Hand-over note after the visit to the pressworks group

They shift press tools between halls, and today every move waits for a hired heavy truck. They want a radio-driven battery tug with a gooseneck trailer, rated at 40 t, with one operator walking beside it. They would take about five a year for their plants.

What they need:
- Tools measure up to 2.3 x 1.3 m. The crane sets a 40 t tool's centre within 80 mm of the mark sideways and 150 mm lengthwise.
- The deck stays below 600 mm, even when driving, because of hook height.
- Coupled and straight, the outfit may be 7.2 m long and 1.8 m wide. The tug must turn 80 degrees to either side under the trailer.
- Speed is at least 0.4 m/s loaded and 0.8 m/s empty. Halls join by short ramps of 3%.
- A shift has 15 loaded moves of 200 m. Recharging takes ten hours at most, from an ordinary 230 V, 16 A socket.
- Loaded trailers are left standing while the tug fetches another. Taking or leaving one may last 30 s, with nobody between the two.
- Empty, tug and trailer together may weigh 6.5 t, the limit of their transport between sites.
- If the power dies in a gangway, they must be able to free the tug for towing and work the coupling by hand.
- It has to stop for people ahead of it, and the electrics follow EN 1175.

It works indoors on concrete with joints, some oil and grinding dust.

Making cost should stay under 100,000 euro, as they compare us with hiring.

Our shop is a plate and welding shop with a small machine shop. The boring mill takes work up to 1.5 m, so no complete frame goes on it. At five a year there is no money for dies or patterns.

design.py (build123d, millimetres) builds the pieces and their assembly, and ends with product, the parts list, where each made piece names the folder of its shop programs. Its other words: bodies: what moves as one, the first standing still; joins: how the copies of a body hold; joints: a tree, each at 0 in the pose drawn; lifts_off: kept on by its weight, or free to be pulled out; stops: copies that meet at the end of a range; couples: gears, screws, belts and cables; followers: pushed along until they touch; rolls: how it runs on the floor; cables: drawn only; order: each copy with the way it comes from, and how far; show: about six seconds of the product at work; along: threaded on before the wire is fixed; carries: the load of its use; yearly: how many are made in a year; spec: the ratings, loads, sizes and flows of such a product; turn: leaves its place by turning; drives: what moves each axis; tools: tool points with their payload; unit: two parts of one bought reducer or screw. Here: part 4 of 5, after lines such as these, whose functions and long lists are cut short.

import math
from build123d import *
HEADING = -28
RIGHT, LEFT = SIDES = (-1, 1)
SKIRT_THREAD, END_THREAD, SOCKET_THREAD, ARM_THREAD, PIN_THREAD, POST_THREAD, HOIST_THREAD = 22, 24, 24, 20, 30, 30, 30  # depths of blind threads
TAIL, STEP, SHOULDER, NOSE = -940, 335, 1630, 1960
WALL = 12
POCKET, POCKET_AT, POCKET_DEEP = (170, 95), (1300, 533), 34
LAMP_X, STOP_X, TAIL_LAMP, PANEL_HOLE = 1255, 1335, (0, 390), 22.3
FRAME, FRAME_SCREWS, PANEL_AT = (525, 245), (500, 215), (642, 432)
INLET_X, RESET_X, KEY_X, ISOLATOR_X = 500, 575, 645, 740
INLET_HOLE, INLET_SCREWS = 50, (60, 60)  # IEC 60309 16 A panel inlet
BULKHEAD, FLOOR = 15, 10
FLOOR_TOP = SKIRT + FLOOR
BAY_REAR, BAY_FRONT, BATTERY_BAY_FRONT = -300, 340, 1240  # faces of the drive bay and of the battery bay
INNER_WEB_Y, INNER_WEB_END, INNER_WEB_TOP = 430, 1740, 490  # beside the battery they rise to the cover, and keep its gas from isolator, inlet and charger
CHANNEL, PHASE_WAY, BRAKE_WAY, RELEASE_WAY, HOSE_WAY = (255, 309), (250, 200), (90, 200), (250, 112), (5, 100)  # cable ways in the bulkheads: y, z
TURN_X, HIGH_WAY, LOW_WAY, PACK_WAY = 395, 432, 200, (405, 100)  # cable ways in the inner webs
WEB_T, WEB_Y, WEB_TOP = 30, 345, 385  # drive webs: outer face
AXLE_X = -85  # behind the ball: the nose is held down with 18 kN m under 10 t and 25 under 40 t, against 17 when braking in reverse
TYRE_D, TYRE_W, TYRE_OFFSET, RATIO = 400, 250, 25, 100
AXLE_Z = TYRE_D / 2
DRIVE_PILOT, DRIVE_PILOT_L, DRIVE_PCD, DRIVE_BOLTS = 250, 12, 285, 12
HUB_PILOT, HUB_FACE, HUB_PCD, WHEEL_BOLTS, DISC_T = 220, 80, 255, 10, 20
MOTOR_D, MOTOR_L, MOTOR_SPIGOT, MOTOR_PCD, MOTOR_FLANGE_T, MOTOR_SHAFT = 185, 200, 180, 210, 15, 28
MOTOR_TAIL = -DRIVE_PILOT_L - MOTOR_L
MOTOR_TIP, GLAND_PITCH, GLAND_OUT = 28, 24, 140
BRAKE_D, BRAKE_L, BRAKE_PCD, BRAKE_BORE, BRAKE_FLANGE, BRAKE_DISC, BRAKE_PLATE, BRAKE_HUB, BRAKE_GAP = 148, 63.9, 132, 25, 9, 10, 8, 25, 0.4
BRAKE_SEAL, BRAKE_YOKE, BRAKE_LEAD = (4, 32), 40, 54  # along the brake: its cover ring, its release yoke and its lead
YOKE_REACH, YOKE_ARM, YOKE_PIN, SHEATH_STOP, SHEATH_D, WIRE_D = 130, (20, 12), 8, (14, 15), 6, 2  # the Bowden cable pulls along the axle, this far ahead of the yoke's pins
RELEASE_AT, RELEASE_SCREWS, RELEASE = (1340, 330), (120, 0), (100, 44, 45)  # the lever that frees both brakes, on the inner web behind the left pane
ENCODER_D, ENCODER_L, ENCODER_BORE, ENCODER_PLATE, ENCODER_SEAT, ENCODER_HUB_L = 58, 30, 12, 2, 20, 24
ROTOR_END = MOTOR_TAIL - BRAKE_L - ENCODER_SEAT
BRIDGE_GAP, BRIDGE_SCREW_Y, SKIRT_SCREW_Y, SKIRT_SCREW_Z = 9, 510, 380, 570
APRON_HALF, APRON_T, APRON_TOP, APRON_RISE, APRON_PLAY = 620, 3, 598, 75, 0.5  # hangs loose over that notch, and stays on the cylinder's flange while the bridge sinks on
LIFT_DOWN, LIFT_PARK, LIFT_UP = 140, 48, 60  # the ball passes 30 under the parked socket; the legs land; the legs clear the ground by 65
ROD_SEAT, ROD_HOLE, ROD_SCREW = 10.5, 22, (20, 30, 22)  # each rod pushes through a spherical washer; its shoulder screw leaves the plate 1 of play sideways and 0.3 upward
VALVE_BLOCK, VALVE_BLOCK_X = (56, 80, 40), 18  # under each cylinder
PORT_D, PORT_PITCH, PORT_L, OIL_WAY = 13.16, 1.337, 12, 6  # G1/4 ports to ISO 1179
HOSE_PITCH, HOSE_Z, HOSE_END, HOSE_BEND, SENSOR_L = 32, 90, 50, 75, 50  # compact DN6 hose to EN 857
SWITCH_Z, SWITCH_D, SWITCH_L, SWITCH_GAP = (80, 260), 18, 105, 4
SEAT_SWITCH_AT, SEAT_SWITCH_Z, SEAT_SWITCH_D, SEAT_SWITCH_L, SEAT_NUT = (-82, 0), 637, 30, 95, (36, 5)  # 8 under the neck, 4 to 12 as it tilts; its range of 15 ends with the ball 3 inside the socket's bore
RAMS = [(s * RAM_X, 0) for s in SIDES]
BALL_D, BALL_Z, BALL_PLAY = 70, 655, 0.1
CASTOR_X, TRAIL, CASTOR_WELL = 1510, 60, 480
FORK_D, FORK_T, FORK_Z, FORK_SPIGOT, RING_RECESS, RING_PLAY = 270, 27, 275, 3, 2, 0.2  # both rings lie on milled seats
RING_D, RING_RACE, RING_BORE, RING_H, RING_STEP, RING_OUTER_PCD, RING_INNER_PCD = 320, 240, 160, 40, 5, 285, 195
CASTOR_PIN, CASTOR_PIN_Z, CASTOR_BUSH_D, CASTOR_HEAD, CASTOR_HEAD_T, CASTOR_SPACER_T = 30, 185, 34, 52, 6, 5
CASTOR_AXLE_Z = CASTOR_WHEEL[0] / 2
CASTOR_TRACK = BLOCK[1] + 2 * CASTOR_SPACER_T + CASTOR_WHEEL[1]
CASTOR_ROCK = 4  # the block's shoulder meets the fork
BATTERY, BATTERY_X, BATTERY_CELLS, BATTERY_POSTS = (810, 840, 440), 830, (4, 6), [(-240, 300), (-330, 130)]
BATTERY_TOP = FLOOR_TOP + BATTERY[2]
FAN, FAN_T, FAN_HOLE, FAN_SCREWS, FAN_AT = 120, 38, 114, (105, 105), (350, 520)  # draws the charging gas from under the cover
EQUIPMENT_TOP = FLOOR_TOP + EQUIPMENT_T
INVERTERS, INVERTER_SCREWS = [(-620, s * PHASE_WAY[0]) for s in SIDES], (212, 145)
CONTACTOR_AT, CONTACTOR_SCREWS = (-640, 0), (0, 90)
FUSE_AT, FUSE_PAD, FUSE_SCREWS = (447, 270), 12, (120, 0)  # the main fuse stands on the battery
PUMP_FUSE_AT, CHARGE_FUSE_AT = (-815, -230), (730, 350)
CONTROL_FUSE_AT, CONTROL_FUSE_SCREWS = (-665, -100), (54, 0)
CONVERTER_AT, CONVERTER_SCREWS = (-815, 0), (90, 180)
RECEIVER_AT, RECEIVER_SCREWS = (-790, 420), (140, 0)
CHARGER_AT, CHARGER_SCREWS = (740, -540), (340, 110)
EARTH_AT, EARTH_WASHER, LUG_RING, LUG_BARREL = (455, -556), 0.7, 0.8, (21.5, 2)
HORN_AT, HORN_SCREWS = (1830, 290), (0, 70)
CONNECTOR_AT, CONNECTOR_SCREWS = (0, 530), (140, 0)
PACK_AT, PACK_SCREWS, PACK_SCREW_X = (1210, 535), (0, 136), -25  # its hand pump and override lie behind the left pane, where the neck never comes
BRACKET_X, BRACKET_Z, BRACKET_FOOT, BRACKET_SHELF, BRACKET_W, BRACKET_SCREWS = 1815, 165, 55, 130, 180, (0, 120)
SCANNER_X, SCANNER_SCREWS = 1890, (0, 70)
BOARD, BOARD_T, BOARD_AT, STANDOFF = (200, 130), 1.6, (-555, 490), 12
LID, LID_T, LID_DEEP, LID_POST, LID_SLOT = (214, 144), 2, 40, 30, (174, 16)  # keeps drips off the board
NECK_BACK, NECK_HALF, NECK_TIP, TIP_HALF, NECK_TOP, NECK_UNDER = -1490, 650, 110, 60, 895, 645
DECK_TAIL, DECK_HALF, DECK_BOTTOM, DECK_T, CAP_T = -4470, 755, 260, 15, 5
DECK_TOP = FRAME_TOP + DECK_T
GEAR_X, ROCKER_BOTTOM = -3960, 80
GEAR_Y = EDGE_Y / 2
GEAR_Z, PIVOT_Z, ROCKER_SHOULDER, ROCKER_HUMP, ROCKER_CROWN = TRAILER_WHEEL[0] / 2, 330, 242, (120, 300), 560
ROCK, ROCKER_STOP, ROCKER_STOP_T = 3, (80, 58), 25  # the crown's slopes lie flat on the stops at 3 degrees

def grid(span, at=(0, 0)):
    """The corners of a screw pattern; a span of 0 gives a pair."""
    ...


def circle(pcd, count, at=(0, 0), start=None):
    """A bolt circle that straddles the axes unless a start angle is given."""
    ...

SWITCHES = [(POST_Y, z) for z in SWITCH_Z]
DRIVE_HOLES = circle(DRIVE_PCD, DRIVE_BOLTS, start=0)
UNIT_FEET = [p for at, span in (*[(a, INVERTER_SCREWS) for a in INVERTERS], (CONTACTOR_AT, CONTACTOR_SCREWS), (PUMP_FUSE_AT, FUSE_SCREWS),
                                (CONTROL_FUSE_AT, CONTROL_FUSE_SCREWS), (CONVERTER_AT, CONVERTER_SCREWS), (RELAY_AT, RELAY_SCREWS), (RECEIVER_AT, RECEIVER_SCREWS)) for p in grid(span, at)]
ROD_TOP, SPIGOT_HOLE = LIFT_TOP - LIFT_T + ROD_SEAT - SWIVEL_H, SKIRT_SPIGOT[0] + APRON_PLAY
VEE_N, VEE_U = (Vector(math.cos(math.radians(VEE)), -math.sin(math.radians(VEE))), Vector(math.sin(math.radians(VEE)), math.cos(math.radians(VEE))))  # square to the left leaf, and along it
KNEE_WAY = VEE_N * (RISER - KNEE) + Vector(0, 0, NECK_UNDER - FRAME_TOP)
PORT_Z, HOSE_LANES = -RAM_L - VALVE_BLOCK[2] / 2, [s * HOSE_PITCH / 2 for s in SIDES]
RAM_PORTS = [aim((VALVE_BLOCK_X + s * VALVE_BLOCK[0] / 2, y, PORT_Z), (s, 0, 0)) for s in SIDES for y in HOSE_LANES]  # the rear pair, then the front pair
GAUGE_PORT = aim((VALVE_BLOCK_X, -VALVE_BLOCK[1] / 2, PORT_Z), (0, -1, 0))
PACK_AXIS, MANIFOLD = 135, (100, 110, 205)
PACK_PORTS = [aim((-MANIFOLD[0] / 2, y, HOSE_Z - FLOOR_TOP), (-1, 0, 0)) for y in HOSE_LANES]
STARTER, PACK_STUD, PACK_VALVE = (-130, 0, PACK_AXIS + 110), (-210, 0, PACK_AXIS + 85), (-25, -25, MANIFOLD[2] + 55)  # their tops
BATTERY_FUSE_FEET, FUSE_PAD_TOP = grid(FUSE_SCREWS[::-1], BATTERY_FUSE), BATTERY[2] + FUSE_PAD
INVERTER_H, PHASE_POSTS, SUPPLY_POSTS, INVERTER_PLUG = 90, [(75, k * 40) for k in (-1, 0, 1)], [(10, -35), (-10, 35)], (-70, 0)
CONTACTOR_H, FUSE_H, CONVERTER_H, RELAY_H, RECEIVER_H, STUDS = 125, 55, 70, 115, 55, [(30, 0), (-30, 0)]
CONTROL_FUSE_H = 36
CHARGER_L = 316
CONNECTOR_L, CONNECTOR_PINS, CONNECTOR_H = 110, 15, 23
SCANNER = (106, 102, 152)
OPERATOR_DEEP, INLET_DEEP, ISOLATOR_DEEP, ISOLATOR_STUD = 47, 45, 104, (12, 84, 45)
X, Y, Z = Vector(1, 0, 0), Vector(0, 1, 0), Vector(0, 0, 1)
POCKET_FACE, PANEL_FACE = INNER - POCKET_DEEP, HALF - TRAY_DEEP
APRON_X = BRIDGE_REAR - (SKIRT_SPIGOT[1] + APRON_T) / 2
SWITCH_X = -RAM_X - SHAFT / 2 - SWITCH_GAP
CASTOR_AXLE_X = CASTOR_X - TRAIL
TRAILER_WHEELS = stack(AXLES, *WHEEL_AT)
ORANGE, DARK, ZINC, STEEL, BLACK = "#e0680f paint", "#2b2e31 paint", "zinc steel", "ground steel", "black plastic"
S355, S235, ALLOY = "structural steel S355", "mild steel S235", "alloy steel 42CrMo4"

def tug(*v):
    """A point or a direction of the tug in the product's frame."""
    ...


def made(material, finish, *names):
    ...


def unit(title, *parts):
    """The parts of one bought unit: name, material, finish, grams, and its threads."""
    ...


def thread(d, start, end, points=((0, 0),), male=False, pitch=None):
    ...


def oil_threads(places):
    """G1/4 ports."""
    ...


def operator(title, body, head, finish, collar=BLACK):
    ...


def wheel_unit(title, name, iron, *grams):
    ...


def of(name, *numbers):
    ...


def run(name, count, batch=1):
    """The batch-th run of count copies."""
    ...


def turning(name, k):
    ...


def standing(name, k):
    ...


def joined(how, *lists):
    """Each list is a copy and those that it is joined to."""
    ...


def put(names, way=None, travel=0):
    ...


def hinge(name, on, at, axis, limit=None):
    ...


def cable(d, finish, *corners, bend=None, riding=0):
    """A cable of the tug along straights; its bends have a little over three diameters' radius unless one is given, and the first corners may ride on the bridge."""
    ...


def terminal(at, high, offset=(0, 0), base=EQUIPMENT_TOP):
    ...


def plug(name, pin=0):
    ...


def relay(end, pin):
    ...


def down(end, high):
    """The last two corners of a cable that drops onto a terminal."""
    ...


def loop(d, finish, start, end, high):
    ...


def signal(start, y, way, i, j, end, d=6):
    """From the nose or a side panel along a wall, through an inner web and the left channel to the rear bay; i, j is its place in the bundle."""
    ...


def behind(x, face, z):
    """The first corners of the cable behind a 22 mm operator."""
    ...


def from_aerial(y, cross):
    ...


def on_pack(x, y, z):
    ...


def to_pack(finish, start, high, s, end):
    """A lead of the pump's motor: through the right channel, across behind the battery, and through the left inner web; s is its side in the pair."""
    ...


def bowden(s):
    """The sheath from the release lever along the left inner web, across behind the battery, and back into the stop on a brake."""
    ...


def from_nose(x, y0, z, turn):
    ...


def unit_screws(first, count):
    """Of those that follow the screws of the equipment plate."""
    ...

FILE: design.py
def driven(way):
    """The tug runs straight, and the trailer follows on a tractrix."""
    start = math.tan(math.radians(-HEADING) / 2)
    now = start * math.exp(way / GEAR_X)
    rolled = way - GEAR_X * math.log((1 + now ** 2) / (1 + start ** 2))
    return {"roll": way, "coupling.turn": round(math.degrees(2 * math.atan(now)) + HEADING, 1), **{f"trailer wheel {k}": round(math.degrees(rolled / GEAR_Z)) for k in range(1, 9)}}


RED, BLUE, GREY, RUBBER = "red rubber", "blue rubber", "grey rubber", "black rubber"
FORE, AFT, PORT, STARBOARD, ABOVE, BELOW = tug(1, 0, 0), tug(-1, 0, 0), tug(0, 1, 0), tug(0, -1, 0), (0, 0, 1), (0, 0, -1)
BY_SIDE = [(1, RIGHT, "right"), (2, LEFT, "left")]
WALLS = ["Right wall-1", "Left wall-1"]
PIN_X, PIN_Z = BAY_FRONT + BULKHEAD + CONNECTOR_H, [CONNECTOR_AT[1] + s * CONNECTOR_PINS for s in SIDES]
STUD_X, STUD_Y, STUD_Z = ISOLATOR_X - ISOLATOR_STUD[2], ISOLATOR_STUD[1] - PANEL_FACE, [PANEL_AT[1] + s * ISOLATOR_STUD[0] for s in SIDES]
MINUS, PLUS = ([terminal(at, INVERTER_H, post) for at in INVERTERS] for post in SUPPLY_POSTS)
FUSE_X, FUSE_Z, CHARGE_Y = FUSE_AT[0], BATTERY_TOP + FUSE_PAD + FUSE_H - 7, -INNER_WEB_Y - BULKHEAD - FUSE_H
FUSE_IN, FUSE_OUT = (FUSE_AT[1] + x for x, _ in STUDS)
CHARGE_IN, CHARGE_OUT = (CHARGE_FUSE_AT[0] + x for x, _ in STUDS)
PLUS_POST, MINUS_POST = ((BATTERY_X + x - 20, y, BATTERY_TOP + 18) for x, y in BATTERY_POSTS)
PUMP_IN, PUMP_OUT = (terminal(PUMP_FUSE_AT, FUSE_H, stud) for stud in STUDS)
CONTROL_IN, CONTROL_OUT = (terminal(CONTROL_FUSE_AT, CONTROL_FUSE_H, (x, 0)) for x in (12, -12))
CONTACTOR_IN, CONTACTOR_OUT = (terminal(CONTACTOR_AT, CONTACTOR_H, stud) for stud in STUDS)
CHARGER_END, BRAKE_Y, ENCODER_Y = CHARGER_AT[0] - CHARGER_L / 2, WEB_Y + MOTOR_TAIL, WEB_Y + MOTOR_TAIL - BRAKE_L - ENCODER_L / 2
POWER_LANES, RELEASE_X, RELEASE_Y = [-CHANNEL[0] + s * 14 for s in SIDES], RELEASE_AT[0] - RELEASE[0] / 2, INNER_WEB_Y + BULKHEAD + 25
EARTH_Z = FLOOR_TOP + EARTH_WASHER + LUG_BARREL[1]
VALVE_TOP, SCANNER_BACK = on_pack(*PACK_VALVE), SCANNER_X - SCANNER[0] / 2
BLOCK_X, HOSE_REACH = [x + VALVE_BLOCK_X for x, _ in RAMS], VALVE_BLOCK[0] / 2 + HOSE_END
OIL_STUD = thread(PORT_D, 1 - PORT_L, 0, male=True, pitch=PORT_PITCH)
KNEE_OUT = VEE_U.cross(KNEE_WAY).normalized()

product = {
    "name": "Radio-driven 40 t battery tug with gooseneck trailer",
    "yearly": 5,
    "pieces": {
        **made(S355, ORANGE, "Rear bulkhead", "Middle bulkhead", "Front bulkhead", "Drive web", "Rear shelf", "Front shelf", "Rear floor", "Front floor", "Inner web", "Castor deck", "Castor seat", "Battery stop", "Side stop",
               "Right wall", "Left wall", "Tail wall", "Front ledge", "Rear ledge", "Cover tab", "Cable guide", "Hoist boss", "Neck top", "Neck bottom", "Neck side", "Neck tip", "Neck web", "Front diaphragm", "Rear diaphragm", "Riser back", "Riser rib",
               "Riser floor", "Riser front", "Knee plate", "Gusset", "Socket boss", "Deck plate", "Deck bar", "Edge tube", "Keel tube", "Main tube", "Tail tube", "Tube cap", "Cross member", "Outrigger",
               "Axle plate", "Rocker stop", "Leg plate", "Leg", "Leg sole"),
        **made(S235, ORANGE, "Nose wall", "Nose hood", "Stop pocket", "Lamp plate"),
        **made(S235, DARK, "Panel frame", "Panel tray", "Bridge cover", "Rear apron"),
        **made(S235, ZINC, "Skirt washer"),
        **made(S235, "white paint", "Scanner bracket"),
        **made(S355, DARK, "Lift plate", "Bridge arm", "Skirt pad", "Guide housing", "Fork plate", "Fork lug", "Castor block", "Rocker end", "Rocker web", "Middle web"),
        **made(S355, ZINC, "Battery clamp", "Keeper", "End washer", "Castor spacer", "Wheel spacer", "Rocker shim"),
        **made(ALLOY, "blackened steel", "Coupling ball", "Castor pin", "Castor axle", "Trailer axle", "Rocker pin"),
        **made("steel C45", "chrome", "Guide post"),
        **made("phosphor bronze", ORANGE, "Ball socket"),
        **made("phosphor bronze", "bronze", "Thrust washer"),
        **made("aluminium 5052-H32", "aluminium", "Front cover", "Rear cover", "Type plate", "Equipment plate", "Board lid"),
        **made("acrylic", "#33373a clear", "Pane"),
        **made("FR4", "green plastic", "Control board"),
        **{name: {"bought": size} for size, names in {
            "ISO4762 M16x50": ["Drive bolt", "Post screw"], "ISO4762 M16x40": ["Wheel bolt", "Coupling screw"], "ISO4762 M12x50": ["Ring screw"],
            "ISO4762 M12x35": ["Motor bolt", "Cylinder screw", "Pin screw"], "ISO4762 M12x25": ["End screw", "Socket screw"], "ISO4762 M10x60": ["Fork screw"], "ISO4762 M10x30": ["Guide screw"], "ISO4762 M10x25": ["Keeper screw"],
            "ISO4762 M10x20": ["Pack screw"], "ISO4762 M8x35": ["Clamp screw"], "ISO4762 M8x20": ["Plate screw"], "ISO4762 M6x80": ["Brake screw"], "ISO4762 M6x16": ["Unit screw"],
            "ISO4762 M6x12": ["Bracket screw"], "ISO4762 M5x12": ["Encoder screw"], "ISO10642 M8x25": ["Skirt screw"], "ISO7380 M8x16": ["Hood screw"], "ISO7380 M6x16": ["Pane screw"], "ISO7380 M5x20": ["Fitting screw"],
            "ISO7380 M3x6": ["Board screw"], "ISO10642 M6x16": ["Cover screw"], "ISO4032 M20": ["Eye nut"], "ISO7040 M5": ["Fitting nut"], "ISO4762 M6x10": ["Earth screw"],
            "ISO4762 M4x50": ["Fan screw"], "ISO7089 M16": ["Post washer"]}.items() for name in names},
        **unit("low-head socket cap screw DIN 7984 M12 x 20", ("Bridge screw", "bolt steel 23MnB4", "blackened steel", 28, *thread(12, -20, 0, male=True))),
        **unit("self-adhesive EPDM foam tape 8 x 4.5, 5.3 m", ("Front seal", "foam", RUBBER, 29)),
        **unit("self-adhesive EPDM foam tape 8 x 4.5, 3.7 m", ("Rear seal", "foam", RUBBER, 21)),
        "Panel screw": {"bought": "ISO7380 M6x16", "finish": "blackened steel"},
        **unit("wide washer ISO 7093, 6.4 x 18 x 1.6", ("Pane washer", S235, ZINC, 2.8)),
        **unit("shoulder screw ISO 7379 20 x 30, M16, 12.9", ("Rod screw", ALLOY, "blackened steel", 180, *thread(16, -ROD_SCREW[2], 0, male=True))),
        **unit("hardened spherical washer DIN 6319 C 21 with conical seat D 23.2, 117 kN", ("Spherical washer", "case-hardening steel 16MnCr5", "blackened steel", 22),
               ("Conical seat", "case-hardening steel 16MnCr5", "blackened steel", 32)),
        **{name: piece for title, high, grams in (("Standoff", STANDOFF, 2.6), ("Lid standoff", LID_POST, 6.7))
           for name, piece in unit(f"male-female hexagon standoff M3 x {high} + 6", (title, "brass C360", "brass", grams, *thread(3, -6, 0, male=True), *thread(3, high, high - 6))).items()},
        **unit("split membrane cable entry 174 x 16, for leads to 7 mm", ("Signal entry", "rubber NBR", RUBBER, 22)),
        **unit("split membrane cable entry 174 x 16, for leads to 7 mm, second row", ("Power entry", "rubber NBR", RUBBER, 22)),
        **unit("headed light pipe 3 x 30", ("Light pipe", "PC", "clear", 0.3)),
        **unit("swivel hoist ring M20, 2500 kg in any direction", ("Eye bolt", ALLOY, ZINC, 380, *thread(20, -30, 0, male=True)), ("Eye ring", ALLOY, ZINC, 270)),
        **unit("weld-on lashing ring, 2 t", ("Lashing ring", S355, ORANGE, 260)),
        **unit("snap-in recessed pull handle 135 x 45", ("Handle", "PA6", BLACK, 32)),
        **unit("oil-proof grommet 60 x 48 for 15 mm plate", ("Grommet", "rubber NBR", RUBBER, 30)),
        **unit("oil-proof grommet 80 x 68 for 15 mm plate", ("Hose grommet", "rubber NBR", RUBBER, 42)),
        **unit("wrapped composite bush 60 x 65 x 30", ("Bush", "steel strip with bronze and PTFE lining", "tin-plated steel", 112)),
        **unit("filament-wound composite bush 60 x 70 x 20, 140 MPa oscillating", ("Rocker bush", "glass-fibre epoxy with PTFE fibre lining", BLACK, 39)),
        **unit("wrapped composite bush 30 x 34 x 30", ("Castor bush", "steel strip with bronze and PTFE lining", "tin-plated steel", 45)),
        **wheel_unit("hard polyurethane wheel 390 x 135, 70 Shore D, on two sealed ball bearings 6312, 6100 kg rolling and 9000 standing", "Trailer", "ductile iron", 4600, 27000, 800, 900, 700),
        **wheel_unit("polyurethane wheel 250 x 80 on two sealed ball bearings 6208, 1800 kg", "Castor", "cast iron", 1700, 8600, 170, 200, 290),
        **unit("polyurethane drive wheel 400 x 250, 10 holes on 255, 9000 kg", ("Drive wheel centre", S355, DARK, 31000), ("Drive tyre", "polyurethane", "#4a3b2c rubber", 12000)),
        **unit("sealed four-point ball slewing ring 160 x 320 x 45", ("Slewing outer ring", ALLOY, STEEL, 10300, *thread(12, RING_STEP + RING_H, RING_STEP, circle(RING_OUTER_PCD, 8))),
               ("Slewing inner ring", ALLOY, STEEL, 8100)),
        **unit("planetary wheel drive gearbox, three stages 100:1, 3500 N m, 90 kN radial",
               ("Drive spindle", "ductile iron", DARK, 25000, *thread(16, 0, 20, DRIVE_HOLES), *thread(12, -DRIVE_PILOT_L, 20, circle(MOTOR_PCD, 4))),
               ("Drive hub", ALLOY, DARK, 24000, *thread(16, HUB_FACE, HUB_FACE - 20, circle(HUB_PCD, WHEEL_BOLTS))), ("Taper bearing cone", "bearing steel 100Cr6", STEEL, 2300),
               ("Taper bearing cup", "bearing steel 100Cr6", STEEL, 1000), ("Hub seal", "rubber NBR", RUBBER, 150), ("Planet stages", "case-hardening steel 16MnCr5", STEEL, 9200),
               ("Sun shaft", "case-hardening steel 16MnCr5", STEEL, 1700)),
        **unit("AC induction traction motor 48 V 5 kW, 2400 rpm, 30 N m peak, with winding sensor",
               ("Motor housing", "aluminium A380", "aluminium", 5400, *thread(6, MOTOR_TAIL, MOTOR_TAIL + 16, circle(BRAKE_PCD, 3, start=0))), ("Motor stator", "electrical steel M270-35A", "copper", 15000),
               ("Motor rotor", "electrical steel M270-35A", STEEL, 7300, *thread(5, ROTOR_END, ROTOR_END + 12)), ("Motor bearing outer ring", "bearing steel 100Cr6", STEEL, 90), ("Motor bearing inner ring", "bearing steel 100Cr6", STEEL, 110)),
        **unit("spring-applied brake 23 N m, 24 V 40 W, bore 25, 148 x 63.9, flange, sealed to IP65, with hand release and sheath stop for a Bowden cable", ("Brake body", S235, ZINC, 4100),
               ("Brake armature", S235, "blackened steel", 957), ("Brake disc", "steel hub, aluminium disc with linings", BLACK, 415), ("Brake seal", "rubber NBR", RUBBER, 32), ("Brake yoke", S235, ZINC, 230)),
        **unit("over-centre hand lever for two Bowden cables, with a 24 V switch, two NC contacts", ("Release body", "aluminium A380", BLACK, 450), ("Release handle", S235, "red plastic", 150)),
        **unit("hollow-shaft incremental encoder 58 mm, 64 pulses, 24 V push-pull", ("Encoder body", "aluminium A380", "aluminium", 260), ("Encoder hub", "stainless steel 303", STEEL, 40)),

        **unit("double-acting hydraulic cylinder 110/56 x 200, front flange, 160 bar, with load-holding valve", ("Cylinder barrel", S355, DARK, 16500, *oil_threads([*RAM_PORTS, GAUGE_PORT])),
               ("Cylinder rod", "steel C45", "chrome", 7650, *thread(16, ROD_TOP - WEB_TOP, ROD_TOP - WEB_TOP - POST_THREAD))),
        **unit("hydraulic power pack 48 V 2.5 kW, 11.4 l/min, 5 l tank, with starter contactor, relief valves of 90 bar up and 30 down, hand pump and 24 V 4/2 direction valve with hand override",
               ("Power pack", "aluminium A380", "grey paint", 32000, *oil_threads(PACK_PORTS))),
        **unit("swaged DN6 hose end with swivel nut, on a G1/4 adaptor", ("Hose end", "free-cutting steel 11SMnPb30", ZINC, 85, *OIL_STUD)),
        **unit("hexagon port plug G1/4 with captive seal", ("Port plug", "free-cutting steel 11SMnPb30", ZINC, 30, *OIL_STUD)),
        **unit("pressure transmitter G1/4, 0 to 160 bar, 24 V, 0 to 10 V", ("Load sensor", "stainless steel 316", STEEL, 90, *OIL_STUD)),
        **unit("flush inductive proximity switch M30, 24 V, 15 mm, NO", ("Seat switch", "brass C360", "chrome", 190, *thread(SEAT_SWITCH_D, -SEAT_SWITCH_L, 0, male=True, pitch=1.5))),
        **unit("lock nut M30 x 1.5", ("Seat nut", "brass C360", "chrome", 17, *thread(SEAT_SWITCH_D, 0, SEAT_NUT[1], pitch=1.5))),
        **unit("flush inductive proximity switch M18, 24 V, 8 mm, NO and NC", ("Lift switch", "brass C360", "chrome", 90, *thread(SWITCH_D, -SWITCH_L, 0, male=True, pitch=1))),
        **unit("lock nut M18 x 1", ("Switch nut", "brass C360", "chrome", 8, *thread(SWITCH_D, 0, 4, pitch=1))),
        **unit("lead-acid traction battery 48 V 560 Ah, 24 cells 7 PzS in a steel tray", ("Battery", "lead, polypropylene and steel", "#3a3d40 plastic", 830000, *thread(6, FUSE_PAD_TOP, FUSE_PAD_TOP - 14, BATTERY_FUSE_FEET))),
        **unit("battery connector pair to EN 1175, 500 A, keyed for 48 V", ("Battery connector", "PA6-GF30", BLACK, 900)),
        **unit("battery isolator switch 48 V 500 A, push to break", ("Isolator body", "PA6-GF30", BLACK, 650), ("Isolator knob", "PA6", "red plastic", 60)),
        **unit("fuse holder with sand-filled 355 A 80 V fuse", ("Main fuse", "bakelite", BLACK, 260)),
        **unit("fuse holder with 80 A 80 V strip fuse", ("Pump fuse", "bakelite", BLACK, 250)),
        **unit("fuse holder with 63 A 80 V strip fuse", ("Charge fuse", "bakelite", BLACK, 250)),
        **unit("fuse holder with 10 A 80 V blade fuse", ("Control fuse", "PA6", BLACK, 35)),
        **unit("tinned crimp ring lug M6 for an earth wire of 2.5 mm2", ("Earth lug", "copper", "tin", 1.2)),
        **unit("serrated lock washer DIN 6798 A 6.4", ("Earth washer", "spring steel", ZINC, 0.4)),
        **unit("main contactor 48 V 400 A with precharge resistor and mirror contact, coil 24 V 15 W", ("Main contactor", "steel and PA6", BLACK, 1300)),
        **unit("AC motor inverter 48 V 350 A, CAN, two-channel safe torque off", ("Inverter", "aluminium A380", BLACK, 4200)),
        **unit("DC/DC converter 48 V to 24 V 300 W, fused", ("Converter", "aluminium 6063-T6", "aluminium", 1500)),
        **unit("two-channel safety relay 24 V, six inputs with manual or automatic restart, feedback loop, two separate 10 A paths and a signal contact", ("Safety relay", "PA6", "yellow plastic", 520)),
        **unit("radio remote control receiver 2.4 GHz, 24 V, CAN, with two stop contacts and two aerial sockets", ("Radio receiver", "PC", "grey plastic", 600)),
        **unit("stick-on aerial 2.4 GHz with coaxial lead", ("Aerial", "ABS", BLACK, 15)),
        **unit("onboard battery charger 230 V to 48 V 50 A, isolated, fused on both sides, with drive interlock and a watched 24 V fan output", ("Charger", "aluminium 6063-T6", "aluminium", 7500)),
        **unit("brushless axial fan 120 x 120 x 38, 24 V 6 W, 185 m3/h, IP68, with speed signal and finger guard", ("Fan frame", "PBT-GF30", BLACK, 200), ("Fan rotor", "PBT-GF30", BLACK, 90)),
        **unit("panel inlet IEC 60309, 230 V 16 A", ("Mains inlet", "PA6", "#1848c8 plastic", 140)),
        **unit("warning horn 24 V 0.3 A", ("Horn", "ABS", BLACK, 250)),
        **unit("safety laser scanner 24 V 8 W, with stop and warning fields that two encoder inputs choose", ("Scanner", "aluminium A380", BLACK, 1200, *thread(6, 0, 15, grid(SCANNER_SCREWS)))),
        **operator("mushroom emergency stop for a 22.3 hole, 24 V, two NC contacts, turn to release", "Stop button body", "Stop button head", "red plastic", "yellow plastic"),
        **operator("signal lamp 22 mm, LED, 24 V, amber", "Side lamp body", "Side lamp lens", "#ffa31a plastic"),
        **operator("signal lamp 22 mm, LED, 24 V, red", "Tail lamp body", "Tail lamp lens", "red plastic"),
        **operator("push button 22 mm, 24 V, 1 NO", "Reset body", "Reset cap", "grey plastic"),
        **operator("key switch 22 mm, 24 V, two NO contacts", "Key switch body", "Key", "chrome"),
        **unit("fixing ring nut M22 x 1.5", ("Fixing ring", "PA6", BLACK, 3, *thread(22, 0, 6, pitch=1.5))),
    },
    "bodies": {
        "tug": of("Rear bulkhead"),
        **{f"{side} wheel": [*of("Drive hub", k), *run("Taper bearing cup", 2, k), *of("Hub seal", k), *of("Drive wheel centre", k), *of("Drive tyre", k), *run("Wheel bolt", WHEEL_BOLTS, k)] for k, _, side in BY_SIDE},
        **{f"{side} rotor": [*of("Motor rotor", k), *run("Motor bearing inner ring", 2, k), *of("Sun shaft", k), *of("Brake disc", k), *of("Encoder hub", k), *of("Encoder screw", k)] for k, _, side in BY_SIDE},
        "bridge": ["Lift plate-1", "Coupling ball-1", "Coupling screw-1", "Bridge cover-1", *run("Cylinder rod", 2), *run("Guide post", 4), *run("Post screw", 4), *run("Bridge arm", 4),
                   *run("Post washer", 4), *run("Skirt pad", 2), *run("Bridge screw", 4), *run("Skirt washer", 6), *run("Skirt screw", 6), "Seat switch-1", *run("Seat nut", 2),
                   *run("Conical seat", 2), *run("Spherical washer", 2), *run("Rod screw", 2)],
        "apron": of("Rear apron"),
        "castor fork": ["Slewing inner ring-1", "Fork plate-1", "Castor pin-1", "End washer-2", "End screw-2", *run("Fork screw", 6), *run("Fork lug", 2)],
        "castor rocker": ["Castor block-1", "Castor axle-1", "End washer-1", "End screw-1", *run("Castor bush", 2), *run("Castor spacer", 2), *standing("Castor", 1), *standing("Castor", 2)],
        **{f"{side} castor wheel": turning("Castor", k) for k, _, side in BY_SIDE},
        "trailer": [copy for count, names in {
            1: ["Neck top", "Neck bottom", "Neck tip", "Neck web", "Riser back", "Riser floor", "Socket boss", "Ball socket", "Socket screw", "Deck plate", "Deck bar", "Keel tube", "Tail tube"],
            2: ["Neck side", "Front diaphragm", "Rear diaphragm", "Riser rib", "Riser front", "Knee plate", "Gusset", "Edge tube", "Main tube", "Tube cap", "Leg plate", "Leg", "Leg sole"],
            4: ["Axle plate", "Lashing ring", "Rocker pin", "Pin screw", "Rocker shim", "Thrust washer"], 6: ["Cross member", "Outrigger"], 8: ["Rocker stop"]}.items() for name in names for copy in run(name, count)],
        **{f"{side} rocker": [*run("Rocker end", 2, k), *run("Rocker web", 2, k), *of("Middle web", k), *run("Rocker bush", 2, k), *of("Trailer axle", k), *run("Wheel spacer", 6, k), *of("Keeper", k), *run("Keeper screw", 2, k),
                              *[copy for w in range(4 * k - 3, 4 * k + 1) for copy in standing("Trailer", w)]] for k, _, side in BY_SIDE},
        **{f"trailer wheel {k}": turning("Trailer", k) for k in range(1, 9)},
    },
    # Screws are grade 10.9 and set with medium threadlocker, save those of covers, panes and terminals. Each motor's key drives its sun shaft and its brake hub, both slip fits.
    "joins": [
        *joined("weld",  # MAG: the knee's folds, the web's slot and the neck's closing plates are welded through from outside into a ground bevel, and all else with fillets
                *[[web, "Rear bulkhead-1", "Middle bulkhead-1", "Rear shelf-1", "Front shelf-1"] for web in run("Drive web", 2)],
                ["Rear bulkhead-1", "Rear shelf-1", "Rear floor-1"], ["Middle bulkhead-1", "Front shelf-1", "Front floor-1"],
                *[[web, "Middle bulkhead-1", "Front floor-1", "Front bulkhead-1", "Castor deck-1"] for web in run("Inner web", 2)],
                ["Front bulkhead-1", "Front floor-1", "Castor deck-1"], ["Castor deck-1", "Castor seat-1"], ["Front floor-1", "Nose wall-1", *run("Battery stop", 2)], ["Tail wall-1", "Rear floor-1"],
                *[[WALLS[k - 1], "Rear bulkhead-1", "Middle bulkhead-1", "Rear floor-1", "Front floor-1", "Tail wall-1", "Nose wall-1", *of("Stop pocket", k), *of("Hoist boss", k), "Front ledge-1", "Rear ledge-1"] for k in (1, 2)],
                ["Front ledge-1", "Nose wall-1", "Middle bulkhead-1", *run("Cover tab", 8)], ["Rear ledge-1", "Tail wall-1", "Rear bulkhead-1", *of("Cover tab", *range(9, 15))],
                ["Tail wall-1", "Lamp plate-1"], ["Inner web-1", "Cable guide-1", *run("Side stop", 2)], ["Inner web-2", *of("Cable guide", 2, 3), *run("Side stop", 2, 2)],
                ["Panel frame-1", "Panel tray-1"], ["Fork plate-1", *run("Fork lug", 2)], ["Lift plate-1", *run("Bridge arm", 4)], ["Bridge arm-1", "Skirt pad-1"], ["Bridge arm-3", "Skirt pad-2"],
                ["Neck top-1", "Neck web-1", "Socket boss-1", "Riser back-1", "Neck tip-1", *run("Front diaphragm", 2), *run("Rear diaphragm", 2)],
                ["Neck web-1", "Socket boss-1", "Riser back-1", "Neck bottom-1", "Riser floor-1", *[copy for name in ("Front diaphragm", "Rear diaphragm", "Riser front", "Knee plate") for copy in run(name, 2)]],
                *[[f"Neck side-{k}", "Neck top-1", "Riser back-1", "Neck tip-1", "Neck bottom-1", "Riser floor-1", *[f"{name}-{k}" for name in ("Front diaphragm", "Rear diaphragm", "Riser front", "Knee plate", "Gusset")]] for k in (1, 2)],
                *[[f"Knee plate-{k}", f"Riser front-{k}", "Neck bottom-1"] for k in (1, 2)],
                *[[f"Riser rib-{k}", "Neck top-1", "Riser back-1", "Riser floor-1", f"Riser front-{k}"] for k in (1, 2)],
                ["Neck bottom-1", "Socket boss-1", "Neck tip-1", *run("Rear diaphragm", 2)], ["Riser floor-1", "Riser back-1", *run("Riser front", 2)],
                *[[plate, "Keel tube-1", *run("Edge tube", 2), *run("Main tube", 2)] for plate in ("Deck plate-1", "Riser back-1")],
                ["Deck plate-1", "Deck bar-1", "Tail tube-1", "Riser back-1", *run("Gusset", 2), *run("Axle plate", 4), *run("Cross member", 6), *run("Outrigger", 6), *run("Rocker stop", 8)],
                *[[f"Axle plate-{k}", *run("Rocker stop", 2, k)] for k in range(1, 5)],
                ["Keel tube-1", "Tail tube-1", *run("Axle plate", 4), *run("Cross member", 6)],
                *[[f"Edge tube-{k}", "Tail tube-1", f"Tube cap-{k}", f"Leg plate-{k}", *run("Axle plate", 2, k), *run("Outrigger", 3, k), *run("Lashing ring", 2, k)] for k in (1, 2)],
                *[[f"Main tube-{k}", f"Axle plate-{2 * k}", *run("Cross member", 3, k), *run("Outrigger", 3, k)] for k in (1, 2)], *[[f"Leg-{k}", f"Leg plate-{k}", f"Leg sole-{k}"] for k in (1, 2)], ["Riser back-1", *run("Leg plate", 2)],
                *[[end, *run("Rocker web", 2, k), *of("Middle web", k)] for k in (1, 2) for end in run("Rocker end", 2, k)]),
        *joined("press", *[[f"Guide housing-{k}", *run("Bush", 2, k)] for k in range(1, 5)], *[[f"Rocker end-{k}", f"Rocker bush-{k}"] for k in range(1, 5)], ["Castor block-1", *run("Castor bush", 2)],
                ["Isolator body-1", "Isolator knob-1"]),
        *joined("snap", ["Front cover-1", *run("Handle", 4)], ["Rear cover-1", *run("Handle", 2, 3)]),
        *joined("glue", ["Right wall-1", "Type plate-1"], ["Board lid-1", "Light pipe-1"], *[[f"Pane-{k}", f"Aerial-{k}"] for k in (1, 2)],
                ["Front seal-1", "Middle bulkhead-1", "Front ledge-1"], ["Rear seal-1", "Rear bulkhead-1", "Rear ledge-1"]),
    ],
    "joints": [
        *[hinge(f"{side} {part}", "tug", tug(AXLE_X, s * y, AXLE_Z), PORT) for _, s, side in BY_SIDE for part, y in (("wheel", WEB_Y + TYRE_OFFSET + TYRE_W / 2), ("rotor", PHASE_WAY[0]))],
        {"name": "lift", "type": "slide", "on": "tug", "moves": "bridge", "at": [0, 0, BALL_Z], "axis": [0, 0, 1], "range": [-LIFT_DOWN, LIFT_UP]},
        {"name": "apron", "type": "slide", "on": "bridge", "moves": "apron", "at": tug(APRON_X + APRON_T / 2, 0, SKIRT_SCREW_Z), "axis": [0, 0, 1], "range": [0, APRON_RISE]},
        # The ground under the trailer's wheels sets tilt and lean, and the driver the turn; the ball has no stops, and 3 degrees in any one direction clear the covers and their screws
        {"name": "coupling", "type": "ball", "on": "bridge", "moves": "trailer", "at": [0, 0, BALL_Z], "axis": [0, 0, 1], "lifts_off": True,
         "range": {"tilt": [-3, 3], "lean": [-3, 3], "turn": [HEADING - 90, HEADING + 90]}},
        hinge("castor fork", "tug", tug(CASTOR_X, 0, FORK_Z + FORK_T), ABOVE),
        hinge("castor rocker", "castor fork", tug(CASTOR_AXLE_X, 0, CASTOR_PIN_Z), FORE, CASTOR_ROCK),
        *[hinge(f"{side} castor wheel", "castor rocker", tug(CASTOR_AXLE_X, s * CASTOR_TRACK / 2, CASTOR_AXLE_Z), PORT) for _, s, side in BY_SIDE],
        *[hinge(f"{side} rocker", "trailer", (GEAR_X, s * GEAR_Y, PIVOT_Z), X, ROCK) for _, s, side in BY_SIDE],
        *[hinge(f"trailer wheel {k + 1}", f"{BY_SIDE[k // 4][2]} rocker", place.position, Y) for k, place in enumerate(TRAILER_WHEELS)],
    ],
    "stops": [*[{"joint": "castor rocker", "at": s * CASTOR_ROCK, "between": ["Castor block-1", "Fork plate-1"]} for s in SIDES],
              *[{"joint": f"{side} rocker", "at": s * ROCK, "between": [f"Rocker end-{2 * k}", f"Rocker stop-{4 * k - (s == RIGHT)}"]} for k, _, side in BY_SIDE for s in SIDES],
              *[{"joint": "apron", "at": at, "between": ["Rear apron-1", "Skirt washer-5"]} for at in (0, APRON_RISE)]],
    "followers": [{"joint": "apron", "between": ["Rear apron-1", "Cylinder barrel-1"], "toward": -1}],
    "couples": [{"follows": f"{side} rotor", "drive": f"{side} wheel", "ratio": -RATIO, "between": [f"Sun shaft-{k}", f"Drive hub-{k}"], "unit": True} for k, _, side in BY_SIDE],
    "drives": [
        # 20 N m rated and 30 peak, through 100:1 at 90%: 18 and 27 kN of pull, where 45 t ask 9 on the level and 22 on a 3% slope; 0.5 m/s loaded, 1 m/s empty.
        # The brakes hold 23 kN, and with gear drag and rolling resistance 34, against 13 on that slope; stronger ones would lift the nose in reverse.
        *[{"joint": f"{side} wheel", "by": [f"Motor stator-{k}", f"Motor rotor-{k}"], "rated": 1800, "peak": 2700, "speed": 288, "brake": True} for k, _, side in BY_SIDE],
        # 87 bar rated, 90 at the relief valve: 171 kN, under the 177 that the drive wheels bear. The trailer's wheels take three quarters of the payload, so a centred 40 t puts 107 kN on the ball, 56 bar,
        # and 127 kN, 67 bar, when it stands 200 ahead of mid-deck. The load-holding valves are set to 90 bar too: a load that asks more sinks the trailer onto its legs.
        # Each cylinder has a load sensor, and the board takes their mean, which the drawbar pull doesn't change: it bars lifting and travel from 70 bar when the trailer is loaded while raised,
        # and from 80 when the pump raises or has raised the load, since guides, seals and return line then add to the pressure.
        {"joint": "lift", "by": ["Cylinder barrel-1", "Cylinder rod-1"], "rated": 165000, "peak": 171000, "speed": 10, "brake": True},
    ],
    # 40 t is carried with its centre within 100 of the middle line and 200 of mid-deck: 3,980 kg a wheel when centred and 5,650 at the worst, of 6,100. 20 t may stand 200 off the line.
    # From 265 off the line the deck heels onto the rocker stops, before a leg touches, and a standing wheel bears 8,000 of 9,000. The coupling has no latch, so every load is set down ahead of the wheels.
    "tools": [{"on": "Deck plate-1", "at": [(DECK_TAIL + NECK_BACK) / 2, 0, DECK_TOP], "payload_kg": 40000}],
    "carries": [{"on": ["Deck plate-1"], "newtons": 392400}],
    "rolls": {"along": FORE, "wheels": [*[[f"{side} wheel", f"Drive tyre-{k}"] for k, _, side in BY_SIDE], *[[f"{side} castor wheel", f"Castor tyre-{k}"] for k, _, side in BY_SIDE]]},
    # Rails. Neither pole of the battery touches the frame.
    #   48 V, 560 Ah battery -> 355 A fuse on the battery -> 500 A connector -> 500 A isolator -> main contactor -> two inverters (125 A each rated, 185 at peak) on 70 mm2.
    #   48 V from the contactor -> 80 A fuse -> power pack (65 A at most, and only at a standstill) on 25 mm2.
    #   48 V from the isolator -> 10 A fuse -> converter -> 24 V, 12 A -> safety relay, and control board -> receiver, inverter logic, scanner, lift and seat switches, load sensors, lamps and horn; 5 V is made on the board.
    #   24 V channel A, 2 A, through the relay's first path -> the contactor's coil, the pump's starter, the direction valve, and the first torque-off input of each inverter.
    #   24 V channel B, 3.4 A, through its second path -> both brakes, and the second torque-off input. Each channel has its own lead and socket, without unswitched 24 V; each coil a low-side output with a 55 V clamp.
    #   230 V, 14 A from the inlet -> charger -> 63 A fuse -> the isolator's battery stud, 50 A on 10 mm2, and back from the right inverter's minus stud; its interlock goes to the board.
    #   24 V from the charger -> fan, which runs while it charges and an hour longer; the cells ask 37 m3/h, and charging stops if the fan does. The inlet's earth has its own screw in the floor, on bare steel.
    # Motors: three 35 mm2 phases from each inverter; encoder and winding sensor share one cable to it, and from its plug the encoder's lines go on to the scanner.
    # The key, both stop buttons, the brake release, the scanner and the receiver's stop contacts open both paths of the safety relay. Either path alone takes the torque off, drops the contactor and closes the brakes,
    # as it also gates the other's outputs on the board. The processor reads both channels and the relay's signal contact, and stays off if they differ; the contactor's mirror contact lies in the relay's feedback loop.
    # After a stop button or the release the grey button resets it; after key, scanner or radio it closes by itself. The scanner chooses its field by both encoders, 51 pulses a cm, and has none in reverse, so the tug can always back away.
    # The board drives only with the lift on its lower switch and no load, or on its upper switch with the seat switch seeing the neck and 5 kN or more on the ball: the legs are then off the ground.
    # Without power, the left pane comes off: the lever behind it frees both brakes, and the pack's hand pump and valve override work the lift, 0.8 m from the neck at its nearest.
    "cables": [
        cable(14, RED, PLUS_POST, (FUSE_X + 8, FUSE_IN, FUSE_Z)), cable(14, RED, (FUSE_X - 8, FUSE_OUT, FUSE_Z), (PIN_X, FUSE_OUT, PIN_Z[1]), (PIN_X, CONNECTOR_L / 2, PIN_Z[1])),
        cable(14, BLUE, MINUS_POST, (PIN_X, MINUS_POST[1], PIN_Z[0]), (PIN_X, CONNECTOR_L / 2, PIN_Z[0])),
        cable(14, RED, (PIN_X, -CONNECTOR_L / 2, PIN_Z[1]), (TURN_X, -330, PIN_Z[1]), (TURN_X, -330, STUD_Z[1]), (TURN_X, STUD_Y, STUD_Z[1]), (STUD_X, STUD_Y, STUD_Z[1])),
        cable(14, RED, (STUD_X, STUD_Y, STUD_Z[0]), (TURN_X, STUD_Y, STUD_Z[0]), (TURN_X, POWER_LANES[1], STUD_Z[0]), (TURN_X, POWER_LANES[1], CHANNEL[1]), (BAY_REAR - 90, POWER_LANES[1], CHANNEL[1]),
              *down(CONTACTOR_IN, CHANNEL[1])),
        cable(14, BLUE, (PIN_X, -CONNECTOR_L / 2, PIN_Z[0]), (PIN_X, POWER_LANES[0], PIN_Z[0]), (PIN_X, POWER_LANES[0], CHANNEL[1]), (BAY_REAR - 90, POWER_LANES[0], CHANNEL[1]), *down(MINUS[0], CHANNEL[1])),
        *[loop(14, RED, CONTACTOR_OUT, post, 245) for post in PLUS], loop(14, BLUE, *MINUS, 285),
        loop(10, RED, CONTACTOR_OUT, PUMP_IN, 262), to_pack(RED, PUMP_OUT, 330, LEFT, on_pack(*STARTER)), to_pack(BLUE, MINUS[0], 270, RIGHT, on_pack(*PACK_STUD)),
        loop(5, RED, CONTACTOR_IN, CONTROL_IN, 215), loop(5, RED, CONTROL_OUT, terminal(CONVERTER_AT, CONVERTER_H, (8, -68)), 175), loop(5, BLUE, MINUS[1], terminal(CONVERTER_AT, CONVERTER_H, (-8, -68)), 215),
        *[cable(11, "orange rubber", *down(terminal(at, INVERTER_H, post), 215 + 10 * k)[::-1], (BAY_REAR - 100, at[1], PHASE_WAY[1] + 14 * k), (BAY_REAR + 25, at[1], PHASE_WAY[1] + 14 * k),
                (AXLE_X - GLAND_OUT - 25, at[1], AXLE_Z + GLAND_PITCH * k), (AXLE_X - GLAND_OUT, at[1], AXLE_Z + GLAND_PITCH * k)) for at in INVERTERS for k, post in zip((-1, 0, 1), PHASE_POSTS)],
        *[cable(6, GREY, (AXLE_X - BRAKE_D / 2, s * (BRAKE_Y - BRAKE_LEAD), AXLE_Z), (BAY_REAR - 45, s * (BRAKE_Y - BRAKE_LEAD), AXLE_Z), (BAY_REAR - 45, s * (BRAKE_Y - BRAKE_LEAD), 375 + 5 * s),
                *down(plug(f"{side} brake"), 375 + 5 * s)) for _, s, side in BY_SIDE],
        *[cable(6, GREY, (AXLE_X - ENCODER_D / 2 - 12, s * ENCODER_Y, AXLE_Z), (AXLE_X - 60, s * ENCODER_Y, AXLE_Z), (AXLE_X - 88, s * 60, BRAKE_WAY[1] - 15), (AXLE_X - 115, s * 86, BRAKE_WAY[1] - 15),
                (BAY_REAR - 62, s * 86, BRAKE_WAY[1] - 15), (BAY_REAR - 140, s * 130, 190), (INVERTERS[k - 1][0] + INVERTER_PLUG[0], s * 130, 190),
                *down(terminal(INVERTERS[k - 1], INVERTER_H, (INVERTER_PLUG[0], -s * 16)), 190)) for k, s, _ in BY_SIDE],
        # Bowden cables: each sheath ends in its stop, and the wire runs on along the axle to the yoke's arm
        *[bowden(s) for s in SIDES],
        *[cable(WIRE_D, "stainless steel", (AXLE_X + YOKE_REACH, s * BRAKE_Y, AXLE_Z), (AXLE_X + YOKE_REACH, s * (BRAKE_Y - BRAKE_YOKE - YOKE_ARM[1] / 2), AXLE_Z)) for s in SIDES],
        signal(lambda y, cross: [(RELEASE_X, RELEASE_Y + 10, RELEASE_AT[1]), *[(RELEASE_X - 30, RELEASE_Y + 10, z) for z in (RELEASE_AT[1], cross)], (RELEASE_X - 90, y, cross)], 500, HIGH_WAY, -1, 2, relay(-1, 0), 5),
        *[loop(7, GREY, terminal(INVERTERS[k - 1], INVERTER_H, (INVERTER_PLUG[0], s * 16)), plug(f"{side} inverter"), 262 - 50 * s) for k, s, side in BY_SIDE],
        loop(7, GREY, terminal(CONVERTER_AT, CONVERTER_H, (0, 68)), plug("supply"), 165),
        loop(7, GREY, terminal(CONVERTER_AT, CONVERTER_H, (-12, 68)), relay(-1, -4), 220), loop(5, GREY, terminal(CONTACTOR_AT, 105, (0, 22)), relay(-1, 2), 270),
        loop(7, GREY, relay(1, 4), plug("channel A"), 232), loop(7, GREY, relay(1, -3), plug("channel B"), 205), loop(5, GREY, relay(1, -4), plug("panel", -0.5), 195),
        loop(6, GREY, terminal(RECEIVER_AT, RECEIVER_H, (35, -20)), plug("receiver"), 145), loop(6, GREY, terminal(RECEIVER_AT, RECEIVER_H, (35, 20)), relay(-1, -2), 205),
        cable(5, GREY, terminal(CONTACTOR_AT, 40, (33, 0)), terminal(CONTACTOR_AT, 40, (100, 0)), terminal(CONTACTOR_AT, 120, (100, 80)), terminal(CONTACTOR_AT, 240, (100, 80)), *down(plug("coils", -1), EQUIPMENT_TOP + 240)),
        signal(lambda y, cross: [*down(VALVE_TOP, 365)[::-1], (900, y, 365), (700, y, cross)], 490, HIGH_WAY, 1, 2, plug("coils", 0), 5),
        signal(lambda y, cross: down(on_pack(STARTER[0] - 20, y - PACK_AT[1], STARTER[2]), cross)[::-1], 555, HIGH_WAY, 2, 0, plug("coils", 1), 5),
        *[cable(5, GREY, (SWITCH_X - SWITCH_L - 10, y, z), (BAY_REAR - 95 + 10 * s, y, z), (BAY_REAR - 95 + 10 * s, y, z + 70), *down(plug("lift", s / 2 - 1.5), z + 70)) for s, (y, z) in zip(SIDES, SWITCHES)],
        *[cable(5, GREY, (x, -VALVE_BLOCK[1] / 2 - SENSOR_L, HOSE_Z), (x, y, HOSE_Z), *([(BLOCK_X[0] + 10, y, HOSE_Z)] if pin else []), (BLOCK_X[0] + 10 * pin, y, z), (BAY_REAR + 20, -100, z),
                (BAY_REAR - 110 - 10 * pin, -100, z), (BAY_REAR - 110 - 10 * pin, -100, 350 + 10 * pin), *down(plug("lift", pin), 350 + 10 * pin))
          for pin, (x, y, z) in enumerate(zip(BLOCK_X, (-110, -118), (BRAKE_WAY[1] - 12, BRAKE_WAY[1])))],
        # The seat switch's lead hangs in a coiled loop between the shelves, which takes up the stroke
        cable(5, GREY, (*SEAT_SWITCH_AT, SEAT_SWITCH_Z - SEAT_SWITCH_L - 10), (*SEAT_SWITCH_AT, 495), (50, 0, 495), (50, 0, 190), (110, 0, 190), (110, 0, CHANNEL[1] + 16), (110, CHANNEL[0], CHANNEL[1] + 16),
              (BAY_REAR - 70, CHANNEL[0], CHANNEL[1] + 16), *down(plug("lift", 2), CHANNEL[1] + 16), riding=3),
        cable(5, GREY, (TAIL + WALL + OPERATOR_DEEP, *TAIL_LAMP), (TAIL + 110, *TAIL_LAMP), *down(plug("lamps", -1.5), TAIL_LAMP[1])),
        signal(behind(KEY_X, PANEL_FACE, PANEL_AT[1]), -502, LOW_WAY, -1, -1, relay(1, 3)),
        signal(behind(RESET_X, PANEL_FACE, PANEL_AT[1]), -502, LOW_WAY, 0, -1, relay(1, -1)),
        signal(behind(STOP_X, POCKET_FACE, POCKET_AT[1]), -520, LOW_WAY, 1, -1, relay(1, 0)),
        signal(behind(LAMP_X, POCKET_FACE, POCKET_AT[1]), -530, LOW_WAY, 0, 0, plug("lamps", -0.5)),
        signal(lambda y, cross: [(CHARGER_END, y, 140), (CHARGER_END - 60, y, 140), (CHARGER_END - 110, y, cross)], -492, LOW_WAY, -1, 0, plug("panel", 0.5)),
        signal(behind(STOP_X, POCKET_FACE, POCKET_AT[1]), 520, HIGH_WAY, 1, 0, relay(1, 1)),
        signal(behind(LAMP_X, POCKET_FACE, POCKET_AT[1]), 530, HIGH_WAY, 1, 1, plug("lamps", 0.5)),
        signal(from_nose(SCANNER_BACK, 0, BRACKET_Z + 50, 1790), 508, HIGH_WAY, 0, 1, relay(1, 2)),
        signal(from_nose(HORN_AT[0] - 10, HORN_AT[1], FLOOR_TOP + 40, 1780), 508, HIGH_WAY, -1, 1, plug("lamps", 1.5)),
        signal(from_nose(SCANNER_BACK, 20, BRACKET_Z + 50, 1790), 508, HIGH_WAY, -2, 1, plug("scanner")),
        *[signal(from_nose(SCANNER_BACK, -15 * k, BRACKET_Z + 50, 1790 + 10 * k), 508 + 8 * k, HIGH_WAY, -2, 1 - k, terminal(INVERTERS[k - 1], INVERTER_H, INVERTER_PLUG)) for k, _, _ in BY_SIDE],
        *[signal(from_aerial, s * 512, way, 2, s, terminal(RECEIVER_AT, RECEIVER_H, (-40, 20 * s)), 5) for s, way in zip(SIDES, (LOW_WAY, HIGH_WAY))],
        cable(9, RUBBER, (INLET_X, 30 - PANEL_FACE, PANEL_AT[1] - INLET_HOLE / 2 + 1), (INLET_X, 30 - PANEL_FACE, 100), (CHARGER_END, 30 - PANEL_FACE, 100)),
        cable(4, "#7ab428 rubber", (INLET_X, EARTH_AT[1], PANEL_AT[1] - INLET_HOLE / 2 + 1), (INLET_X, EARTH_AT[1], EARTH_Z), (EARTH_AT[0] + LUG_BARREL[0], EARTH_AT[1], EARTH_Z)),
        cable(7, RED, (CHARGER_END + CHARGER_L, CHARGE_Y + 7, 120), (950, CHARGE_Y + 7, 120), (950, CHARGE_Y + 7, CHARGE_FUSE_AT[1]), (CHARGE_IN + 8, CHARGE_Y + 7, CHARGE_FUSE_AT[1])),
        cable(7, RED, (CHARGE_OUT, CHARGE_Y, CHARGE_FUSE_AT[1]), (CHARGE_OUT, CHARGE_Y - 30, CHARGE_FUSE_AT[1]), (CHARGE_OUT, CHARGE_Y - 30, STUD_Z[1]), (CHARGE_OUT, STUD_Y - 8, STUD_Z[1])),
        cable(7, BLUE, (CHARGER_END, -476, 90), (465, -476, 90), (465, -476, LOW_WAY), (TURN_X + 16, -476, LOW_WAY), (TURN_X + 16, -CHANNEL[0], LOW_WAY), (TURN_X + 16, -CHANNEL[0], CHANNEL[1] + 16),
              (BAY_REAR - 90, -CHANNEL[0], CHANNEL[1] + 16), *down(MINUS[0], CHANNEL[1] + 16)),
        cable(5, GREY, (TURN_X - 16, FAN_AT[0] - FAN / 2, FAN_AT[1] - 40), (TURN_X - 16, 215, FAN_AT[1] - 40), (TURN_X - 16, 215, LOW_WAY), (TURN_X - 16, -484, LOW_WAY), (CHARGER_END - 110, -484, LOW_WAY - 30),
              (CHARGER_END - 60, -484, 120), (CHARGER_END, -484, 120)),
        # Hydraulic hoses, from the pack to the front cylinder and on to the rear one: the right one of each pair lifts, the left one lowers
        *[cable(13, RUBBER, (PACK_AT[0] - MANIFOLD[0] / 2 - HOSE_END, PACK_AT[1] + y, HOSE_Z), (PACK_WAY[0] - y / 2, PACK_AT[1] + y, HOSE_Z), (PACK_WAY[0] - y / 2, y, HOSE_Z), (BLOCK_X[1] + HOSE_REACH, y, HOSE_Z), bend=HOSE_BEND)
          for y in HOSE_LANES],
        *[cable(13, RUBBER, (BLOCK_X[0] + HOSE_REACH, y, HOSE_Z), (BLOCK_X[0] + HOSE_REACH + 25, y, HOSE_Z), (VALVE_BLOCK_X, y, HOSE_Z + 30), (BLOCK_X[1] - HOSE_REACH - 25, y, HOSE_Z),
                (BLOCK_X[1] - HOSE_REACH, y, HOSE_Z), bend=HOSE_BEND) for y in HOSE_LANES],
    ],
    "order": [
        # Tug frame: the drive bay is welded first, and its guide seats are bored in one set-up before the rest goes on
        put("Rear bulkhead-1"), put(run("Drive web", 2), FORE, 50), put("Rear shelf-1", ABOVE, 60), put("Front shelf-1", ABOVE, 60), put("Middle bulkhead-1", FORE, 50),
        put("Rear floor-1", AFT, 50), put("Front floor-1", FORE, 50), put(run("Inner web", 2), ABOVE, 600), put("Front bulkhead-1", ABOVE, 600),
        {"group": "castor deck", "steps": [put("Castor deck-1"), put("Castor seat-1", BELOW, 30)]}, put("@castor deck", ABOVE, 300),
        put(run("Battery stop", 2) + run("Side stop", 4) + run("Cable guide", 3), ABOVE, 600), put(WALLS[0], STARBOARD, 50), put(WALLS[1], PORT, 50), put("Tail wall-1", AFT, 50), put("Nose wall-1", FORE, 400),
        put(run("Stop pocket", 2), ABOVE, 150), put("Lamp plate-1", FORE, 30), put("Hoist boss-1", PORT, 30), put("Hoist boss-2", STARBOARD, 30),
        put(["Front ledge-1", "Rear ledge-1"], ABOVE, 100), put(run("Cover tab", 14), ABOVE, 100),

        put(run("Grommet", 6), AFT, 40), put([*of("Grommet", 7, 8, 9, 10, 16, 17, 18), "Hose grommet-1"], FORE, 40), put(of("Grommet", 11, 12), STARBOARD, 40), put(of("Grommet", 13, 14, 15), PORT, 40),
        # Charger, earth, brake release, panes and controls
        put(["Charger-1", "Horn-1"], ABOVE, 600), put(unit_screws(1, 6), ABOVE, 600), put("Charge fuse-1", STARBOARD, 30), put(unit_screws(11, 2), STARBOARD, 30),
        *[put(f"Earth {part}-1", ABOVE, 600) for part in ("washer", "lug", "screw")], put(["Release body-1", "Release handle-1"], PORT, 30), put(unit_screws(13, 2), PORT, 30),
        *[step for k, way in enumerate((STARBOARD, PORT, AFT), 1) for step in (put(of("Pane", k), way, 60), put(run("Pane washer", 4, k), way, 30), put(run("Pane screw", 4, k), way, 30))],
        *[step for k, out, back in ((1, STARBOARD, PORT), (2, PORT, STARBOARD)) for step in (
            {"put": of("Aerial", k), "path": [[30 * v for v in back], [0, 0, 60], [20 * v for v in back], [0, 0, 200]]}, put([*of("Eye bolt", k), *of("Eye ring", k)], out, 50), put(of("Eye nut", k), back, 30), put([*of("Stop button body", k), *of("Stop button head", k)], out, 110),
            put([*of("Side lamp body", k), *of("Side lamp lens", k)], out, 110), put(run("Fixing ring", 2, k + 1), back, 60))],
        put(["Tail lamp body-1", "Tail lamp lens-1"], AFT, 75), put("Fixing ring-7", FORE, 50),
        {"group": "panel", "steps": [put("Panel tray-1"), put("Panel frame-1", STARBOARD, 20), put("Mains inlet-1", STARBOARD, 140), put("Isolator body-1", PORT, 30), put("Isolator knob-1", STARBOARD, 90),
                                     put(run("Fitting screw", 6), STARBOARD, 110), put(run("Fitting nut", 6), PORT, 110), put(["Reset body-1", "Reset cap-1"], STARBOARD, 140), put(["Key switch body-1", "Key-1"], STARBOARD, 140),
                                     put(run("Fixing ring", 2), PORT, 60)]},
        put("@panel", STARBOARD, 220), put(run("Panel screw", 4), STARBOARD, 30), put("Type plate-1", STARBOARD, 20),
        # Traction
        *[step for k, s, side in BY_SIDE for step in (
            {"group": f"{side} drive", "steps": [
                put([f"{name}-{k}" for name in ("Drive spindle", "Drive hub", "Hub seal", "Planet stages", "Sun shaft")] + run("Taper bearing cone", 2, k) + run("Taper bearing cup", 2, k)),
                put([f"Drive wheel centre-{k}", f"Drive tyre-{k}"], tug(0, s, 0), 240), put(run("Wheel bolt", WHEEL_BOLTS, k), tug(0, s, 0), 230)]},
            {"put": [f"@{side} drive"], "path": [tug(0, s * (DRIVE_PILOT_L + 2), 0), [0, 0, -420]]}, put(run("Drive bolt", DRIVE_BOLTS, k), tug(0, -s, 0), 60))],
        # Castor
        {"group": "castor wheels", "steps": [put("Castor block-1"), put("Castor bush-1", AFT, 40), put("Castor bush-2", FORE, 40),
                                             *[step for k, way in ((1, STARBOARD), (2, PORT)) for step in (put(of("Castor spacer", k), way, 20), put(turning("Castor", k) + standing("Castor", k), way, 20))],
                                             put("Castor axle-1", PORT, 270), put("End washer-1", STARBOARD, 20), put("End screw-1", STARBOARD, 40)]},
        {"group": "castor", "steps": [put("Fork plate-1"), put(run("Fork lug", 2), BELOW, 30), put(["Slewing outer ring-1", "Slewing inner ring-1"], ABOVE, 30), put(run("Fork screw", 6), ABOVE, 70),
                                      put("@castor wheels", BELOW, 150), put("Castor pin-1", FORE, 200), put("End washer-2", AFT, 80), put("End screw-2", AFT, 90)]},
        put("@castor", BELOW, 340), put(run("Ring screw", 8), ABOVE, 300),
        # Lift
        *[step for k in range(1, 5) for step in ({"group": f"guide {k}", "steps": [put(of("Guide housing", k)), put(of("Bush", 2 * k - 1), ABOVE, 40), put(of("Bush", 2 * k), BELOW, 40)]}, put(f"@guide {k}", ABOVE, 330))],
        put(run("Guide screw", 16), ABOVE, 250), *[put([f"Cylinder barrel-{k}", f"Cylinder rod-{k}"], ABOVE, 540) for k in (1, 2)], put(run("Cylinder screw", 8), ABOVE, 250),
        *[{"put": names, "path": [tug(*(way * (PORT_L + 2))), [0, 0, -70]]}
          for names, way in ((of("Hose end", 5, 6) + run("Port plug", 2), -X), (of("Hose end", 3, 4, 7, 8), X), (run("Load sensor", 2), -Y))],
        # The motors pass the cylinders with their brakes on; for a tyre change they come out the same way, with the bridge raised
        *[step for k, s, side in BY_SIDE for step in (
            {"group": f"{side} motor", "steps": [
                put([f"{name}-{k}" for name in ("Motor housing", "Motor stator", "Motor rotor")] + run("Motor bearing outer ring", 2, k) + run("Motor bearing inner ring", 2, k)),
                put([f"Brake {part}-{k}" for part in ("body", "armature", "disc", "seal", "yoke")], tug(0, -s, 0), 100), put([f"Encoder body-{k}", f"Encoder hub-{k}"], tug(0, -s, 0), 40),
                put(run("Brake screw", 3, k) + of("Encoder screw", k), tug(0, -s, 0), 80)]},
            {"put": [f"@{side} motor"], "path": [tug(0, -s * 41, 0), tug(6, 0, 0), tug(0, -s * 34, 0), tug(40, 0, 0), [0, 0, -340]]},
            *[{"put": of("Motor bolt", bolt), "path": [tug(0, -s * 60, 0), [0, 0, 40], tug(aside, 0, 0), [0, 0, 320]]}  # the upper pair, between the shelves
              for bolt, aside in zip((1, 2) if s == RIGHT else (8, 7), (-20, 70))],
            {"put": run("Motor bolt", 2, k + 1), "path": [tug(0, -s * 60, 0), [0, 0, -160]]})],
        # Bridge
        {"group": "bridge", "steps": [put("Lift plate-1"), put(run("Bridge arm", 2), STARBOARD, 20), put(run("Bridge arm", 2, 2), PORT, 20), put(run("Skirt pad", 2), AFT, 20), put(run("Guide post", 4), BELOW, 20),
                                      put(run("Post washer", 4), ABOVE, 40), put(run("Post screw", 4), ABOVE, 80), put("Coupling ball-1", ABOVE, 50), put("Coupling screw-1", BELOW, 400),
                                      put("Seat nut-1", ABOVE, 30), put("Seat switch-1", ABOVE, 120), put("Seat nut-2", BELOW, 50)]},
        *[put(of("Conical seat", k) + of("Spherical washer", k), ABOVE, 60) for k in (1, 2)],
        put("@bridge", ABOVE, 400), put(run("Rod screw", 2), ABOVE, 90), put("Bridge cover-1", ABOVE, 230), put(run("Bridge screw", 4), ABOVE, 40), put("Rear apron-1", ABOVE, 150),
        *[put(run(name, 2, k), way, 50) for k, way in enumerate((STARBOARD, PORT, AFT), 1) for name in ("Skirt washer", "Skirt screw")],
        # Electrics, battery and covers
        {"group": "switchgear", "steps": [put("Equipment plate-1"), put([*run("Inverter", 2), "Main contactor-1", "Pump fuse-1", "Control fuse-1", "Converter-1", "Safety relay-1", "Radio receiver-1"], ABOVE, 30),
                                          put(run("Unit screw", len(UNIT_FEET)), ABOVE, 140), put(run("Standoff", 6), ABOVE, 20), put("Control board-1", ABOVE, 20),
                                          put(run("Board screw", 2) + run("Lid standoff", 4), ABOVE, 20)]},
        {"put": ["@switchgear"], "path": [[0, 0, 20], tug(45, -60, 0), [0, 0, 520]]}, put(run("Plate screw", 4), ABOVE, 520),
        {"group": "pack", "steps": [put("Power pack-1"), put(run("Hose end", 2), AFT, 230)]},
        {"put": ["@pack"], "path": [[0, 0, 3], tug(-495, 0, 0), [0, 0, 560]]}, put(run("Pack screw", 2), ABOVE, 560),
        put(of("Switch nut", 1, 3), FORE, 20), put(run("Lift switch", 2), AFT, 110), {"put": of("Switch nut", 2, 4), "path": [tug(-65, 0, 0), [0, 0, 500]]},
        put("Battery connector-1", FORE, 60), put(unit_screws(7, 2), FORE, 60), put(["Fan frame-1", "Fan rotor-1"], FORE, 60), put(run("Fan screw", 4), FORE, 70),
        {"group": "scanner", "steps": [put("Scanner bracket-1"), put("Scanner-1", ABOVE, 20), put(of("Bracket screw", 3, 4), BELOW, 30)]},
